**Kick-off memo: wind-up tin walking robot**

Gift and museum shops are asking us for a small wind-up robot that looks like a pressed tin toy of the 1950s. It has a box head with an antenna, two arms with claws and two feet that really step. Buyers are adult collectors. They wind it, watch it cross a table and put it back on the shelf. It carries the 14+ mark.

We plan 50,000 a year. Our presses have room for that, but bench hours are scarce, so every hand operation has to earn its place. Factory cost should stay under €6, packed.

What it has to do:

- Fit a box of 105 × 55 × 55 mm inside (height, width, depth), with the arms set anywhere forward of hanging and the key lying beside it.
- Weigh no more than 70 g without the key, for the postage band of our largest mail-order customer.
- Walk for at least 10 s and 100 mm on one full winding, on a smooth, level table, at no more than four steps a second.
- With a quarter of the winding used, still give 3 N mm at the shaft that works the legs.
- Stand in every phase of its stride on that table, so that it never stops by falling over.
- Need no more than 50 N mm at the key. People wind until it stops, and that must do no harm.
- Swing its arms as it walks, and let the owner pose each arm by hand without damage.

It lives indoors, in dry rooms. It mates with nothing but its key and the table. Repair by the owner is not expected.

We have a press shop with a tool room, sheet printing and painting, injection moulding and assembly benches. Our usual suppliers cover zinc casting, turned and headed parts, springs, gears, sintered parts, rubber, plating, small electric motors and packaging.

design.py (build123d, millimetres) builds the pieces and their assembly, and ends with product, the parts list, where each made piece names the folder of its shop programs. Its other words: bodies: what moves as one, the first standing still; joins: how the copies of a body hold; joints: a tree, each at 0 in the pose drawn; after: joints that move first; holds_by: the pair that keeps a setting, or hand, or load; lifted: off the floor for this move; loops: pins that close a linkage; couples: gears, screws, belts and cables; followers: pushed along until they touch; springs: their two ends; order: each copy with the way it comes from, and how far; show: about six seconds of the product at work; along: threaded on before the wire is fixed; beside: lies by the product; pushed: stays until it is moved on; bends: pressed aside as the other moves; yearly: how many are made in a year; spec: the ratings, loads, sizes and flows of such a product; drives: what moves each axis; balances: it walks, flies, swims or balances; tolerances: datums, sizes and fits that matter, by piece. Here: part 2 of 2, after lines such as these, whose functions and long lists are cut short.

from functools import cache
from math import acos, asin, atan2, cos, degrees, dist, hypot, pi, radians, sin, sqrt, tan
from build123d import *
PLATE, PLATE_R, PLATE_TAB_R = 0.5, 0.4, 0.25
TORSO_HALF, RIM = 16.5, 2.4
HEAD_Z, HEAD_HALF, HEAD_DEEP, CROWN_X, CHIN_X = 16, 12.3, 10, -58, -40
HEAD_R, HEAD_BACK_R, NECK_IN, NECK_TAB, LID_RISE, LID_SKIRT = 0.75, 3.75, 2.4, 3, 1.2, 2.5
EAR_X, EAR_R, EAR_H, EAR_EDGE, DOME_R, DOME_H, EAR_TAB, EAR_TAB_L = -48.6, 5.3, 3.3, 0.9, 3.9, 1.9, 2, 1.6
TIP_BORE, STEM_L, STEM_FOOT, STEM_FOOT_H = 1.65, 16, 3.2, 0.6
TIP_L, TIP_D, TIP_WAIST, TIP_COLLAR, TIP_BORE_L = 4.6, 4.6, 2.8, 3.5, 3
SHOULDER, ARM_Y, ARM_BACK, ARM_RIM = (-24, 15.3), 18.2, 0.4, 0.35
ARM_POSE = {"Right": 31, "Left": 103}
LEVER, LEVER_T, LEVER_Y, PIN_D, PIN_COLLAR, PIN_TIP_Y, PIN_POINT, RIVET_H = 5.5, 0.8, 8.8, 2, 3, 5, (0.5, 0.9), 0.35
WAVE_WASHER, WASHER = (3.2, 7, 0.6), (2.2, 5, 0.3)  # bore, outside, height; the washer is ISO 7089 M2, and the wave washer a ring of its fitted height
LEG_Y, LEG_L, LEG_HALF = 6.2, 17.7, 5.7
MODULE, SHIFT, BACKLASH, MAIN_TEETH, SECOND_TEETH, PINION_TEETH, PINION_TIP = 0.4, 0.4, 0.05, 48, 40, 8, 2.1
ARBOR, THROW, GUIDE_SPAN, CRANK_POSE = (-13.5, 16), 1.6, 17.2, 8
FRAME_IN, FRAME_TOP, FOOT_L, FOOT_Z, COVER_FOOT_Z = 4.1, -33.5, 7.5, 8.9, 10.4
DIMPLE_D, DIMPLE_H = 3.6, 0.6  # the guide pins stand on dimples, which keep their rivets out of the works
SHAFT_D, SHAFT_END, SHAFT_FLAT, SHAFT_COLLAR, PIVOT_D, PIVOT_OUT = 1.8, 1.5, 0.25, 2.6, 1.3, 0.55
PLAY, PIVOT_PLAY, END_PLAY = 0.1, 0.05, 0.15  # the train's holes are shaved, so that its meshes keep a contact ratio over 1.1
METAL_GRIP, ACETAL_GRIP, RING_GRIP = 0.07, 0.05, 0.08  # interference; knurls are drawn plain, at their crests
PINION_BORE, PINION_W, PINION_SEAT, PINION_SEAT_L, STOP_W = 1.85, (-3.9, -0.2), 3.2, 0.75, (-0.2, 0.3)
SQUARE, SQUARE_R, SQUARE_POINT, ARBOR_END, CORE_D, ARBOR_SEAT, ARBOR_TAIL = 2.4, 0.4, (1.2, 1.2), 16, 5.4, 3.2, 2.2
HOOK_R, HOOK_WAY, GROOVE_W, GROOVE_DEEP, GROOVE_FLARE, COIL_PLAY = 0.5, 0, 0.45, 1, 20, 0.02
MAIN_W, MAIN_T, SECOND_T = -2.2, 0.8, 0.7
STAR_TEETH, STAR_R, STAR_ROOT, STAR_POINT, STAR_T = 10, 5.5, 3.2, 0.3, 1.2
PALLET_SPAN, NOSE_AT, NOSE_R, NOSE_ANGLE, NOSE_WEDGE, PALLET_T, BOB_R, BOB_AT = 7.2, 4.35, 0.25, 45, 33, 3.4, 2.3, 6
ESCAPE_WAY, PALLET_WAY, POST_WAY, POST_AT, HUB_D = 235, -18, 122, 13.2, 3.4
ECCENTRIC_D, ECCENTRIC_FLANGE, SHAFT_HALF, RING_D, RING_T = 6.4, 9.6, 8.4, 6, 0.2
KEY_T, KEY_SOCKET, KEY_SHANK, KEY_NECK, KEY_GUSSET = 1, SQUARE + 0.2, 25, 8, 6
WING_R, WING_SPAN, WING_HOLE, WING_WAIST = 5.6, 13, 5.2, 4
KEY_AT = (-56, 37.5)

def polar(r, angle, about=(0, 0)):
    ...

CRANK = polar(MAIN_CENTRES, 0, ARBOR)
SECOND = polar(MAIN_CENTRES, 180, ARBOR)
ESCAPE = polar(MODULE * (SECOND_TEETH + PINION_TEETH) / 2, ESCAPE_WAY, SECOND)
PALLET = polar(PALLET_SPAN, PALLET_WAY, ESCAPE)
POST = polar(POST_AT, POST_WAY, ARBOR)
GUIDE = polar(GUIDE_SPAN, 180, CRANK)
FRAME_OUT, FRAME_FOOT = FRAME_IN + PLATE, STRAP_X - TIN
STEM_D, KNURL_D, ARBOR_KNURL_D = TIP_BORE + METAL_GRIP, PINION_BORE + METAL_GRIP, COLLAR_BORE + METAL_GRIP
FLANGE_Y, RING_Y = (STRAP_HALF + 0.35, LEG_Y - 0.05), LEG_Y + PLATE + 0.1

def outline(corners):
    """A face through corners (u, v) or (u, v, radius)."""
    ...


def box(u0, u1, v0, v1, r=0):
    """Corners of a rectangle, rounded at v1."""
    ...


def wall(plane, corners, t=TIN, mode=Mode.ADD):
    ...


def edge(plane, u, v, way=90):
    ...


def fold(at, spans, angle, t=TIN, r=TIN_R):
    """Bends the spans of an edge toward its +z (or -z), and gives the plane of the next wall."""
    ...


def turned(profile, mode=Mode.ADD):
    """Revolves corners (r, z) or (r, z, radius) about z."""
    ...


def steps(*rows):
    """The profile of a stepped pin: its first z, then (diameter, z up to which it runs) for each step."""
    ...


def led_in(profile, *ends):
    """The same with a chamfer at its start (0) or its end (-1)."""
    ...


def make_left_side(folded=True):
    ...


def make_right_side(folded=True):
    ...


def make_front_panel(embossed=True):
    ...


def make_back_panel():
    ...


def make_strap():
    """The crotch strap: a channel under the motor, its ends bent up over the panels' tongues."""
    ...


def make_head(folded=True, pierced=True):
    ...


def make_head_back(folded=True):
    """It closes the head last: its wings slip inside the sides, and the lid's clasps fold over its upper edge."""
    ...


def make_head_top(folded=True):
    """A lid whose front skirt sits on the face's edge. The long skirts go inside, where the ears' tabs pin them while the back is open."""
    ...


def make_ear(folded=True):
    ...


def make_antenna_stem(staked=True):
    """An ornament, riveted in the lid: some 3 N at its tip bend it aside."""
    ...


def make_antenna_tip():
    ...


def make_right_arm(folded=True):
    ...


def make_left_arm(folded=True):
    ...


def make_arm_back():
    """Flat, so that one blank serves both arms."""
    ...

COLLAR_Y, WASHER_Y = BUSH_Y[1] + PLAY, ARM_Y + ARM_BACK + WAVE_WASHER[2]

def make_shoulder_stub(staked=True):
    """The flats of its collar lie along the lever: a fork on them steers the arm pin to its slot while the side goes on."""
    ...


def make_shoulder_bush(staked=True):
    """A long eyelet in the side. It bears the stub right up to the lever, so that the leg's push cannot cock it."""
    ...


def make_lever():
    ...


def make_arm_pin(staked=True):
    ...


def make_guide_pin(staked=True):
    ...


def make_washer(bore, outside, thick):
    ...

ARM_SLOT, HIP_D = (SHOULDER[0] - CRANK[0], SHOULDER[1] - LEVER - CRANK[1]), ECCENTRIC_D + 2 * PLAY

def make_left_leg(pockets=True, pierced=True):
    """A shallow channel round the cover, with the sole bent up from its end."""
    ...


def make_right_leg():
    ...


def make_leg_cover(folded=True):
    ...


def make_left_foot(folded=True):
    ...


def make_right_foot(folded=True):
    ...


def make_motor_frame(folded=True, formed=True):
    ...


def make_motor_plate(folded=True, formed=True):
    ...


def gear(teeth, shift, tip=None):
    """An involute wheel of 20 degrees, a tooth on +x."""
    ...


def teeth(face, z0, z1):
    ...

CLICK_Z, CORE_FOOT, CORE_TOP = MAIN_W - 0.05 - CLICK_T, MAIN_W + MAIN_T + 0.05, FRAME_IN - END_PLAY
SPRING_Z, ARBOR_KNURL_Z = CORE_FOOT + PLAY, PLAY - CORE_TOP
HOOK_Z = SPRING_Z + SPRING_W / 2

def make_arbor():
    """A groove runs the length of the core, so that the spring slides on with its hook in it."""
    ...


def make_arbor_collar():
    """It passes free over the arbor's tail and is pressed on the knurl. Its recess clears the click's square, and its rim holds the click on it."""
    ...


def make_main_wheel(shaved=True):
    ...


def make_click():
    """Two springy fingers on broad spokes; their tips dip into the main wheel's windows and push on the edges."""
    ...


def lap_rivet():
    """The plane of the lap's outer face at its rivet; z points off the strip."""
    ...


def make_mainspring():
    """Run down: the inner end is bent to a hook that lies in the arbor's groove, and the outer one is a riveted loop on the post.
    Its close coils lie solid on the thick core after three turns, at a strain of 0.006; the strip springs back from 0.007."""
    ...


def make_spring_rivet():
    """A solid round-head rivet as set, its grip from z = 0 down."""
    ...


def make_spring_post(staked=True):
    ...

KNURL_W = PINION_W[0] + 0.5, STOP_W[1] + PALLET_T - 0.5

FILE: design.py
def spindle_profile():
    """A collar between two knurled seats: a pinion is pressed against it from the left, the star or the pallet from the right."""
    end = FRAME_OUT + PIVOT_OUT
    return led_in(steps(-end, (PIVOT_D, -CORE_TOP), (SHAFT_D, KNURL_W[0]), (KNURL_D, STOP_W[0]), (SHAFT_COLLAR, STOP_W[1]), (KNURL_D, KNURL_W[1]), (SHAFT_D, CORE_TOP), (PIVOT_D, end)), 0, -1)


def make_spindle():
    with BuildPart() as spindle:
        turned(spindle_profile())
    return spindle.part


SHAFT_SHOULDER = FRAME_OUT + END_PLAY


def shaft_profile(right=SHAFT_END):
    """The pinion passes free over the left journal and is pressed against the collar; the eccentrics are pressed against the shoulders."""
    return led_in(steps(-SHAFT_HALF, (SHAFT_END, -SHAFT_SHOULDER), (SHAFT_D, KNURL_W[0]), (KNURL_D, STOP_W[0]), (SHAFT_COLLAR, STOP_W[1]), (SHAFT_D, SHAFT_SHOULDER), (right, SHAFT_HALF)), 0, -1)


def make_crankshaft():
    """Its two flats face opposite ways, and so set the eccentrics half a turn apart."""
    with BuildPart() as shaft:
        turned(shaft_profile())
        for s in (1, -1):
            with Locations((-s * (SHAFT_END - SHAFT_FLAT), 0, s * (SHAFT_SHOULDER + SHAFT_HALF) / 2)):
                Box(SHAFT_END, SHAFT_END, SHAFT_HALF - SHAFT_SHOULDER, mode=Mode.SUBTRACT)
    return shaft.part


SEAT_W = PINION_W[0] + PINION_SEAT_L


def make_crank_pinion():
    """One pinion serves crank, second wheel and escape wheel. At one end its teeth are turned down to a splined seat for the second wheel."""
    with BuildPart() as pinion:
        teeth(gear(PINION_TEETH, SHIFT, PINION_TIP), *PINION_W)
        with BuildSketch(Plane.XY.offset(PINION_W[0])):
            Circle(2 * PINION_TIP)
            Circle(PINION_SEAT / 2, mode=Mode.SUBTRACT)
        extrude(amount=PINION_SEAT_L, mode=Mode.SUBTRACT)
        Hole(PINION_BORE / 2)
    return pinion.part


def make_second_wheel():
    """Pressed on the splined seat of its pinion, with its gated face against the ends of the full teeth."""
    with BuildPart() as wheel:
        with BuildSketch(Plane.XY.offset(SEAT_W - SECOND_T)):
            add(gear(SECOND_TEETH, -SHIFT))
            offset(gear(PINION_TEETH, SHIFT, PINION_SEAT / 2), amount=-ACETAL_GRIP / 2, kind=Kind.INTERSECTION, mode=Mode.SUBTRACT)
        extrude(amount=SECOND_T, dir=(0, 0, 1))
    return wheel.part


def make_escape_wheel(shaved=True):
    """A brass star with rounded points."""
    star = [(*polar(STAR_ROOT, k * 180 / STAR_TEETH), 0.5) if k % 2 else (*polar(STAR_R, k * 180 / STAR_TEETH), STAR_POINT) for k in range(2 * STAR_TEETH)]
    with BuildPart() as wheel:
        wall(Plane.XY, star, STAR_T)
        Hole((PINION_BORE - PLAY * (not shaved)) / 2)
    return wheel.part


def make_pallet():
    """An anchor whose two noses ride the star in turn, 0.45 deep; its bob sets the pace. The star lies toward -x."""
    def horn(s):
        nose = polar(NOSE_AT, s * NOSE_ANGLE, (-PALLET_SPAN, 0))
        flank = lambda length, way, r: (*polar(length, s * (NOSE_ANGLE + way * NOSE_WEDGE), nose), r)
        return [(STAR_R - PALLET_SPAN, s * 0.8, 1), flank(2, -1, 0.4), (*nose, NOSE_R), flank(2.6, 1, 0.8), (1.5, s * 1.9, 1), (BOB_AT, s * 1.6)]
    with BuildPart() as pallet:
        wall(Plane.XY, [*horn(1), *horn(-1)[::-1]], PALLET_T)
        with BuildSketch():
            with Locations((BOB_AT, 0)):
                Circle(BOB_R)
        extrude(amount=PALLET_T)
        Hole(PINION_BORE / 2)
    return pallet.part


def make_eccentric():
    """From the frame outward: hub, a flange behind the leg, and the journal that the leg hangs on. The flat of its bore lies toward its throw."""
    bore = (SHAFT_END - ACETAL_GRIP) / 2
    with BuildPart() as eccentric:
        turned(steps(SHAFT_SHOULDER, (HUB_D, FLANGE_Y[0])))
        for d, z0, z1 in ((ECCENTRIC_FLANGE, *FLANGE_Y), (ECCENTRIC_D, FLANGE_Y[1], RING_Y)):
            with BuildSketch(Plane.XY.offset(z0)):
                with Locations((THROW, 0)):
                    Circle(d / 2)
            extrude(amount=z1 - z0)
        with BuildSketch():
            Circle(bore)
            split(bisect_by=Plane.YZ.offset(SHAFT_END / 2 - SHAFT_FLAT), keep=Keep.BOTTOM)
        extrude(amount=RING_Y, mode=Mode.SUBTRACT)
    return eccentric.part


def make_retaining_ring():
    """A push-on ring: three slits let its bore bite on the pin."""
    with BuildPart() as ring:
        with BuildSketch():
            Circle(RING_D / 2)
            Circle((SHAFT_END - RING_GRIP) / 2, mode=Mode.SUBTRACT)
            with PolarLocations(1, 3):
                SlotOverall(1.8, 0.4, mode=Mode.SUBTRACT)
        extrude(amount=RING_T)
    return ring.part


def make_key():
    """A two-hole wing, and a shank folded to a square socket for the arbor."""
    r = KEY_T / 2
    half, root, lip = KEY_SOCKET / 2 - r, KEY_NECK - KEY_T, (KEY_SOCKET + KEY_T) / 2
    shank = [(-KEY_NECK - KEY_SHANK, -KEY_NECK)]
    with BuildPart() as key:
        with BuildSketch():
            with GridLocations(0, WING_SPAN, 1, 2):
                Circle(WING_R)
            # The socket is folded from one side, so that the other can carry the torque in a gusset
            add(outline([(-WING_WAIST, -WING_WAIST), (root, -WING_WAIST, KEY_T), (root, -half), (KEY_NECK + KEY_SHANK, -half), (KEY_NECK + KEY_SHANK, lip),
                         (KEY_NECK + KEY_GUSSET, lip), (KEY_NECK, WING_WAIST, KEY_GUSSET), (-WING_WAIST, WING_WAIST)]))
            with GridLocations(0, WING_SPAN, 1, 2):
                Circle(WING_HOLE / 2, mode=Mode.SUBTRACT)
        extrude(amount=KEY_T)
        for x0, x1, radius in ((-WING_R, -WING_WAIST + PLAY, 2), (WING_WAIST, WING_R, 0.6)):
            fillet([e for e in key.edges().filter_by(Axis.Z) if x0 < e.center().X < x1 and abs(e.center().Y) < WING_WAIST + PLAY], radius)
        at = edge(Plane.XY, 0, -half, -90)
        for length in (2 * half, 2 * half, KEY_SOCKET - r - 0.05):
            side = fold(at, shank, 90, KEY_T, r)
            wall(side, box(*shank[0], 0, length), KEY_T)
            at = edge(side, 0, length)
    return key.part


# Places
SIDES = {"Right": -1, "Left": 1}


def across(at, w=0, turn=0):
    """On an axis across the body through (x, z): the piece's z points to the robot's right."""
    return Plane.XZ.location * Pos(*at, w) * Rot(0, 0, turn)


def outward(at, s, y=0, turn=0):
    """The same, with the piece's z pointing outward on side s."""
    return across(at, -s * y, turn) * Rot(90 + 90 * s, 0, 0)


def hip(s):
    """The middle of an eccentric: the right leg is lifted, and the left one is down."""
    return polar(s * THROW, CRANK_POSE, CRANK)


def leg_way(s):
    return degrees(atan2(hip(s)[1] - GUIDE[1], hip(s)[0] - GUIDE[0]))


def leg_at(s):
    return Pos(*point(hip(s))) * Rot(0, -leg_way(s), 0)


def lever_way(s):
    """The lever's pin lies in the cross slot of its leg."""
    shoulder = (leg_at(s).inverse() * Pos(*point(SHOULDER))).position
    return leg_way(s) - degrees(acos((ARM_SLOT[0] - shoulder.X) / LEVER))


def arm_pin(s):
    return polar(LEVER, lever_way(s), SHOULDER)


def point(at, y=0):
    return [at[0], y, at[1]]


HEAD = Pos(0, 0, HEAD_Z)
CROWN = Pos(CROWN_X - LID_RISE, 0, HEAD_Z) * Rot(0, -90, 0)
HALF_TOOTH = 180 / PINION_TEETH
# The second wheel has a gap toward the main wheel's tooth at a turn of half a tooth; the escape pinion follows from there.
ESCAPE_TURN = ESCAPE_WAY + 180 + HALF_TOOTH + (ESCAPE_WAY - HALF_TOOTH) * SECOND_TEETH / PINION_TEETH
STAR_POSE, PALLET_SWING = 0, 12

if __name__ == "__main__":
    ear, stub, lever, arm_back, spindle = make_ear(), make_shoulder_stub(), make_lever(), make_arm_back(), make_spindle()
    arm_pins, guide_pin, eccentric, ring, cover = make_arm_pin(), make_guide_pin(), make_eccentric(), make_retaining_ring(), make_leg_cover()
    wave_washer, washer, bush, pinion = make_washer(*WAVE_WASHER), make_washer(*WASHER), make_shoulder_bush(), make_crank_pinion()
    assembly = Compound(children=[
        make_front_panel(),  # Front panel-1
        make_back_panel(),  # Back panel-1
        across((0, 0), TORSO_HALF) * make_right_side(),  # Right side-1
        across((0, 0), -TORSO_HALF) * make_left_side(),  # Left side-1
        make_strap(),  # Crotch strap-1
        HEAD * make_head(),  # Head-1
        HEAD * make_head_back(),  # Head back-1
        HEAD * make_head_top(),  # Head top-1
        *[outward((EAR_X, HEAD_Z), s, HEAD_HALF) * ear for s in SIDES.values()],  # Ear
        CROWN * make_antenna_stem(),  # Antenna stem-1
        CROWN * Pos(0, 0, STEM_L - TIP_BORE_L) * make_antenna_tip(),  # Antenna tip-1
        across(SHOULDER, ARM_Y + ARM_BACK, ARM_POSE["Right"]) * make_right_arm(),  # Right arm-1
        across(SHOULDER, -ARM_Y - ARM_BACK, ARM_POSE["Left"]) * make_left_arm(),  # Left arm-1
        across(SHOULDER, ARM_Y, ARM_POSE["Right"]) * arm_back,  # Arm back-1
        across(SHOULDER, -ARM_Y - ARM_BACK, ARM_POSE["Left"]) * arm_back,  # Arm back-2
        *[outward(SHOULDER, s, 0, lever_way(s)) * stub for s in SIDES.values()],  # Shoulder stub
        *[outward(SHOULDER, s, ARM_Y + ARM_BACK) * wave_washer for s in SIDES.values()],  # Wave washer
        *[outward(SHOULDER, s, WASHER_Y) * washer for s in SIDES.values()],  # Washer
        *[outward(SHOULDER, s) * bush for s in SIDES.values()],  # Shoulder bush
        *[outward(SHOULDER, s, LEVER_Y - LEVER_T, lever_way(s)) * lever for s in SIDES.values()],  # Arm lever
        *[outward(arm_pin(s), -s, LEVER_T - LEVER_Y) * arm_pins for s in SIDES.values()],  # Arm pin
        leg_at(-1) * make_right_leg(),  # Right leg-1
        leg_at(1) * make_left_leg(),  # Left leg-1
        *[leg_at(s) * Rot(90 - 90 * s, 0, 0) * cover for s in SIDES.values()],  # Leg cover
        leg_at(-1) * make_right_foot(),  # Right foot-1
        leg_at(1) * make_left_foot(),  # Left foot-1
        across((0, 0)) * make_motor_frame(),  # Motor frame-1
        across((0, 0)) * make_motor_plate(),  # Motor plate-1
        *[outward(GUIDE, s, FRAME_OUT + DIMPLE_H) * guide_pin for s in SIDES.values()],  # Guide pin
        across(ARBOR, 0, HOOK_WAY) * make_arbor(),  # Arbor-1
        across(ARBOR) * make_arbor_collar(),  # Arbor collar-1
        across(ARBOR, CLICK_Z) * make_click(),  # Click-1
        across(ARBOR, MAIN_W) * make_main_wheel(),  # Main wheel-1
        across(ARBOR, SPRING_Z) * make_mainspring(),  # Mainspring-1
        across(ARBOR, SPRING_Z) * lap_rivet().location * make_spring_rivet(),  # Spring rivet-1
        across(POST, -FRAME_IN) * make_spring_post(),  # Spring post-1
        across(CRANK, 0, CRANK_POSE) * make_crankshaft(),  # Crankshaft-1
        across(CRANK, 0, HALF_TOOTH) * pinion,  # Crank pinion-1
        *[outward(CRANK, s, 0, CRANK_POSE + 90 - 90 * s) * eccentric for s in SIDES.values()],  # Eccentric
        *[across(at) * spindle for at in (SECOND, ESCAPE, PALLET)],  # Spindle
        across(SECOND, 0, HALF_TOOTH) * pinion,  # Second pinion-1
        across(SECOND, 0, HALF_TOOTH) * make_second_wheel(),  # Second wheel-1
        across(ESCAPE, sum(PINION_W), ESCAPE_TURN) * Rot(180, 0, 0) * pinion,  # Escape pinion-1
        across(ESCAPE, STOP_W[1], PALLET_WAY + STAR_POSE) * make_escape_wheel(),  # Escape wheel-1
        across(PALLET, STOP_W[1], PALLET_WAY) * make_pallet(),  # Pallet-1
        *[outward(at, s, RING_Y, CRANK_POSE + 90 - 90 * s) * ring for s in SIDES.values() for at in (CRANK, GUIDE)],  # Retaining ring
        Pos(*KEY_AT, 0) * make_key(),  # Key-1
    ])


def made(name, material, finish):
    return name, {"folder": name.lower().replace(" ", "_"), "material": material, "finish": finish}


def put(*copies, way=None, travel=None, path=None):
    return {"put": list(copies), **({"path": path} if path else {"from": way, "travel": travel} if way else {})}


def arm_steps(side, s, k):
    """Bush and both ends of the stub are riveted while an anvil reaches them; the arm's shell goes on last."""
    out, inward = [0, s, 0], [0, -s, 0]
    return [
        {"group": f"{side} lever", "steps": [put(f"Arm lever-{k}"), put(f"Arm pin-{k}", way=inward, travel=5)]},
        {"group": f"{side} stub", "steps": [put(f"Shoulder stub-{k}"), *(put(f"{piece}-{k}", way=out, travel=5) for piece in ("Arm back", "Wave washer", "Washer"))]},
        {"group": f"{side} side", "steps": [
            put(f"{side} side-1"), put(f"Shoulder bush-{k}", way=inward, travel=6), put(f"@{side} stub", way=out, travel=12), put(f"@{side} lever", way=inward, travel=8),
            put(f"{side} arm-1", way=out, travel=8)]}]


def leg_steps(side, s, k):
    out = [0, s, 0]
    return [put(f"Eccentric-{k}", way=out, travel=15), put(f"{side} leg-1", path=[[0, 1.5 * s, 0], [0, 16 * s, 0]]),
            put(f"Retaining ring-{2 * k - 1}", f"Retaining ring-{2 * k}", way=out, travel=12), put(f"Leg cover-{k}", way=out, travel=12),
            put(f"{side} foot-1", path=[point(polar(-4.5, leg_way(s))), [0, 16 * s, 0]])]


BOTH = [(side, s, k) for k, (side, s) in enumerate(SIDES.items(), 1)]
AXIS, LEFT, RIGHT = [0, 1, 0], [0, 1, 0], [0, -1, 0]
TURNS, RUN_SPEED = 3, 95  # turns of the key; degrees a second of the arbor when fully wound
OLIVE, RED, BARE = "#a8a07a paint", "#d8302c paint", "zinc steel"
product = {
    "name": "Wind-up tin walking robot",
    "yearly": 50000,
    "pieces": dict([
        *(made(n, "steel DC01", OLIVE) for n in ("Front panel", "Back panel", "Right side", "Left side", "Crotch strap", "Head", "Head back", "Right arm", "Left arm", "Leg cover")),
        *(made(n, "steel DC01", RED) for n in ("Head top", "Ear", "Right foot", "Left foot")),
        made("Arm back", "steel DC01", "#c4b8a8 paint"),
        *(made(n, "galvanised steel DX51D", BARE) for n in ("Right leg", "Left leg", "Motor frame", "Motor plate", "Arm lever")),
        made("Key", "steel DC01", BARE),
        made("Main wheel", "steel DC01", "steel"),
        *(made(n, "cold-heading steel C10C", BARE) for n in ("Antenna stem", "Shoulder stub", "Arbor", "Spring post", "Crankshaft", "Spindle")),
        *(made(n, "spring steel", "blackened steel") for n in ("Mainspring", "Click", "Retaining ring")),
        *(made(n, "brass C360", "brass") for n in ("Antenna tip", "Crank pinion")),
        *((n, made("Crank pinion", "brass C360", "brass")[1]) for n in ("Second pinion", "Escape pinion")),
        *(made(n, "brass C260", "brass") for n in ("Arbor collar", "Arm pin", "Guide pin", "Shoulder bush", "Escape wheel")),
        made("Second wheel", "acetal (POM)", "white plastic"),
        made("Eccentric", "acetal (POM)", "black plastic"),
        made("Pallet", "sintered steel", "steel"),
        ("Wave washer", {"bought": "wave spring washer 3.2 x 7 x 0.25, one wave, 0.8 free, 28 N at 0.6", "material": "spring steel", "finish": "blackened steel", "grams": 0.06}),
        ("Washer", {"bought": "ISO7089 M2"}),
        ("Spring rivet", {"bought": "RIVET 1.2x0.42"}),
    ]),
    "bodies": {
        "torso": ["Front panel-1"],
        "main wheel": ["Main wheel-1"],
        "arbor": ["Arbor-1", "Click-1", "Arbor collar-1"],
        "crank": ["Crankshaft-1", "Crank pinion-1", "Eccentric-1", "Eccentric-2", "Retaining ring-1", "Retaining ring-3"],
        "second wheel": ["Second wheel-1", "Second pinion-1", "Spindle-1"],
        "escape wheel": ["Escape wheel-1", "Escape pinion-1", "Spindle-2"],
        "pallet": ["Pallet-1", "Spindle-3"],
        **{f"{side.lower()} leg": [f"{side} leg-1", f"Leg cover-{k}", f"{side} foot-1"] for side, s, k in BOTH},
        **{f"{side.lower()} shoulder": [f"Shoulder stub-{k}", f"Arm lever-{k}", f"Arm pin-{k}", f"Wave washer-{k}", f"Washer-{k}"] for side, s, k in BOTH},
        **{f"{side.lower()} arm": [f"{side} arm-1", f"Arm back-{k}"] for side, s, k in BOTH},
    },
    "joins": [
        *([f"{side} side-1", f"{panel_} panel-1", "stake"] for side in SIDES for panel_ in ("Front", "Back")),
        ["Motor frame-1", "Motor plate-1", "stake"], ["Motor frame-1", "Crotch strap-1", "stake"], ["Motor plate-1", "Crotch strap-1", "stake"],
        ["Guide pin-1", "Motor plate-1", "stake"], ["Guide pin-2", "Motor frame-1", "stake"], ["Spring post-1", "Motor frame-1", "stake"],
        ["Head-1", "Front panel-1", "stake"], ["Head back-1", "Front panel-1", "stake"],
        ["Ear-1", "Head top-1", "stake"], ["Ear-2", "Head top-1", "stake"],
        ["Antenna stem-1", "Head top-1", "stake"], ["Antenna tip-1", "Antenna stem-1", "press"],
        ["Arbor collar-1", "Arbor-1", "press"], ["Crank pinion-1", "Crankshaft-1", "press"],
        ["Second pinion-1", "Spindle-1", "press"], ["Second wheel-1", "Second pinion-1", "press"],
        ["Escape pinion-1", "Spindle-2", "press"], ["Escape wheel-1", "Spindle-2", "press"], ["Pallet-1", "Spindle-3", "press"],
        *(join for side, s, k in BOTH for join in (
            [f"Eccentric-{k}", "Crankshaft-1", "press"], [f"Retaining ring-{2 * k - 1}", "Crankshaft-1", "press"], [f"Retaining ring-{2 * k}", f"Guide pin-{k}", "press"],
            [f"Leg cover-{k}", f"{side} leg-1", "stake"], [f"{side} foot-1", f"{side} leg-1", "stake"], [f"{side} arm-1", f"Arm back-{k}", "stake"],
            [f"Shoulder bush-{k}", f"{side} side-1", "stake"], [f"Shoulder stub-{k}", f"Arm lever-{k}", "stake"], [f"Shoulder stub-{k}", f"Washer-{k}", "stake"], [f"Arm pin-{k}", f"Arm lever-{k}", "stake"])),
    ],
    "joints": [
        {"name": "main wheel", "type": "hinge", "on": "torso", "moves": "main wheel", "at": point(ARBOR), "axis": AXIS, "after": {"winding": 360 * TURNS}, "lifted": True},
        {"name": "crank", "type": "hinge", "on": "torso", "moves": "crank", "at": point(CRANK), "axis": AXIS},
        {"name": "winding", "type": "hinge", "on": "main wheel", "moves": "arbor", "at": point(ARBOR), "axis": AXIS},
        {"name": "second wheel", "type": "hinge", "on": "torso", "moves": "second wheel", "at": point(SECOND), "axis": AXIS},
        {"name": "escape wheel", "type": "hinge", "on": "torso", "moves": "escape wheel", "at": point(ESCAPE), "axis": AXIS},
        {"name": "pallet", "type": "hinge", "on": "torso", "moves": "pallet", "at": point(PALLET), "axis": AXIS, "range": [-PALLET_SWING, PALLET_SWING]},
        *(joint for side, s, k in BOTH for name in [side.lower()] for joint in (
            {"name": f"{name} leg", "type": "hinge", "on": "crank", "moves": f"{name} leg", "at": point(hip(s), s * LEG_Y), "axis": AXIS},
            {"name": f"{name} shoulder", "type": "hinge", "on": "torso", "moves": f"{name} shoulder", "at": point(SHOULDER, s * TORSO_HALF), "axis": AXIS},
            # The stub's shoulder leaves the wave washer 28 N, so that the arm slips at about 20 N mm; its weight and swing ask 0.5.
            {"name": f"{name} arm", "type": "hinge", "on": f"{name} shoulder", "moves": f"{name} arm", "at": point(SHOULDER, s * ARM_Y), "axis": AXIS,
             "holds_by": [f"Wave washer-{k}", f"Arm back-{k}"], "lifted": True})),
    ],
    "loops": [loop for side, s, k in BOTH for name in [side.lower()] for loop in (
        {"type": "slot", "between": [f"{name} leg", "torso"], "at": point(GUIDE, s * (LEG_Y + PLATE / 2)), "axis": AXIS, "along": point(polar(1, leg_way(s)))},
        {"type": "slot", "between": [f"{name} leg", f"{name} shoulder"], "at": point(arm_pin(s), s * (LEG_Y + PLATE / 2)), "axis": AXIS, "along": point(polar(1, leg_way(s) + 90))})],

    "couples": [
        {"follows": "crank", "drive": "main wheel", "ratio": -MAIN_TEETH / PINION_TEETH, "between": ["Crank pinion-1", "Main wheel-1"]},
        {"follows": "second wheel", "drive": "main wheel", "ratio": -MAIN_TEETH / PINION_TEETH, "between": ["Second pinion-1", "Main wheel-1"]},
        {"follows": "escape wheel", "drive": "second wheel", "ratio": -SECOND_TEETH / PINION_TEETH, "between": ["Escape pinion-1", "Second wheel-1"]},
    ],
    # The mainspring is the only supply: 39 N mm at three turns, 26 at a little over two, and none when run down. There are no cables, boards or sensors.
    # Walking asks about 1 N mm at the crank, so three turns give some 30 steps of 4.5 mm in 13 s; the feet lift 3.2 mm, and the arms swing 35 degrees.
    # Pivots, teeth and pallet get a drop of clock oil; the spring, the legs' eccentrics and slots, and the shoulder bushes get lithium grease.
    "drives": [{"joint": "main wheel", "by": ["Motor frame-1", "Main wheel-1"], "rated": 0.026, "peak": 0.039, "speed": RUN_SPEED}],
    "followers": [{"joint": "pallet", "between": ["Pallet-1", "Escape wheel-1"], "pushed": True}],
    "bends": [["Click-1", "Main wheel-1"]],
    "springs": [{"copy": "Mainspring-1", "from": ["torso", point(POST, -HOOK_Z)], "to": ["arbor", point(polar(CORE_D / 2, HOOK_WAY, ARBOR), -HOOK_Z)]}],
    "order": [
        {"group": "arbor", "steps": [put("Arbor-1"), put("Main wheel-1", way=LEFT, travel=6), put("Click-1", way=LEFT, travel=6), put("Arbor collar-1", way=LEFT, travel=6)]},
        {"group": "crank", "steps": [put("Crankshaft-1"), put("Crank pinion-1", way=LEFT, travel=10)]},
        {"group": "second", "steps": [put("Spindle-1"), put("Second pinion-1", way=LEFT, travel=7), put("Second wheel-1", way=LEFT, travel=5)]},
        {"group": "escape", "steps": [put("Spindle-2"), put("Escape pinion-1", way=LEFT, travel=7), put("Escape wheel-1", way=RIGHT, travel=7)]},
        {"group": "pallet", "steps": [put("Spindle-3"), put("Pallet-1", way=RIGHT, travel=8)]},
        {"group": "spring", "steps": [put("Mainspring-1"), put("Spring rivet-1", way=point(tuple(-lap_rivet().z_dir)), travel=3)]},
        {"group": "plate", "steps": [put("Motor plate-1"), put("Guide pin-1", way=RIGHT, travel=5)]},
        {"group": "motor", "steps": [
            put("Motor frame-1"), put("Guide pin-2", way=LEFT, travel=5),
            *(put(c, way=RIGHT, travel=16) for c in ("Spring post-1", "@second", "@escape", "@pallet", "@arbor", "@crank")),
            put("@spring", way=RIGHT, travel=20), put("@plate", way=RIGHT, travel=22),
            *(step for side in BOTH for step in leg_steps(*side))]},
        {"group": "top", "steps": [put("Head top-1"), put("Antenna stem-1", way=[-1, 0, 0], travel=5), put("Antenna tip-1", way=[-1, 0, 0], travel=6)]},
        {"group": "head", "steps": [put("Head-1"), put("@top", way=[-1, 0, 0], travel=20), put("Ear-1", way=RIGHT, travel=6), put("Ear-2", way=LEFT, travel=6),
                                    put("Head back-1", way=[0, 0, -1], travel=8)]},
        {"group": "front", "steps": [put("Front panel-1"), put("@head", way=[-1, 0, 0], travel=6)]},
        *(step for side in BOTH for step in arm_steps(*side)),
        put("@motor"), put("@front", way=[0, 0, 1], travel=36), put("Back panel-1", way=[0, 0, -1], travel=12),
        put("Crotch strap-1", path=[[5, 0, 0], [0, 0, 36]]),
        put("@Right side", way=RIGHT, travel=15), put("@Left side", way=LEFT, travel=15), put("Key-1", way=[0, 0, 1], travel=10),
    ],
    "show": [{"move": {"right arm": -30, "left arm": 12}, "seconds": 0.7}, {"move": {"winding": 360 * TURNS}, "seconds": 1.3},
             {"move": {"main wheel": -4 * RUN_SPEED}, "seconds": 4, "steady": True}],
    # These drilled bores are held to H9, so that the knurls bite in all of them.
    "tolerances": {**{f"{n} pinion": {"features": [{"at": [0, 0, sum(PINION_W) / 2], "d": PINION_BORE, "size": "H9"}]} for n in ("Crank", "Second", "Escape")},
                   "Antenna tip": {"features": [{"at": [0, 0, TIP_BORE_L / 2], "d": TIP_BORE, "size": "H9"}]}},
    "beside": ["Key-1"],
    "balances": True,  # on a level table; on a slope of 10 degrees it can fall toward the lifted foot, or forward in mid stride
    "spec": {"grams": 58,
             "work": [{"drive": "main wheel", "by": "spring", "out": "crank", "travel": 360 * MAIN_TEETH / PINION_TEETH, "newtons": 3, "rated": 26}]},  # at a little over two turns of the key
}
for name in ("Right side", "Left side", "Head", "Head back", "Head top", "Ear", "Antenna stem", "Right arm", "Left arm", "Shoulder stub", "Shoulder bush",
             "Arm pin", "Guide pin", "Spring post", "Leg cover", "Right foot", "Left foot", "Motor frame", "Motor plate"):
    product["pieces"][name]["set"] = True
for name in ("Mainspring", "Click"):
    product["pieces"][name]["flexible"] = True
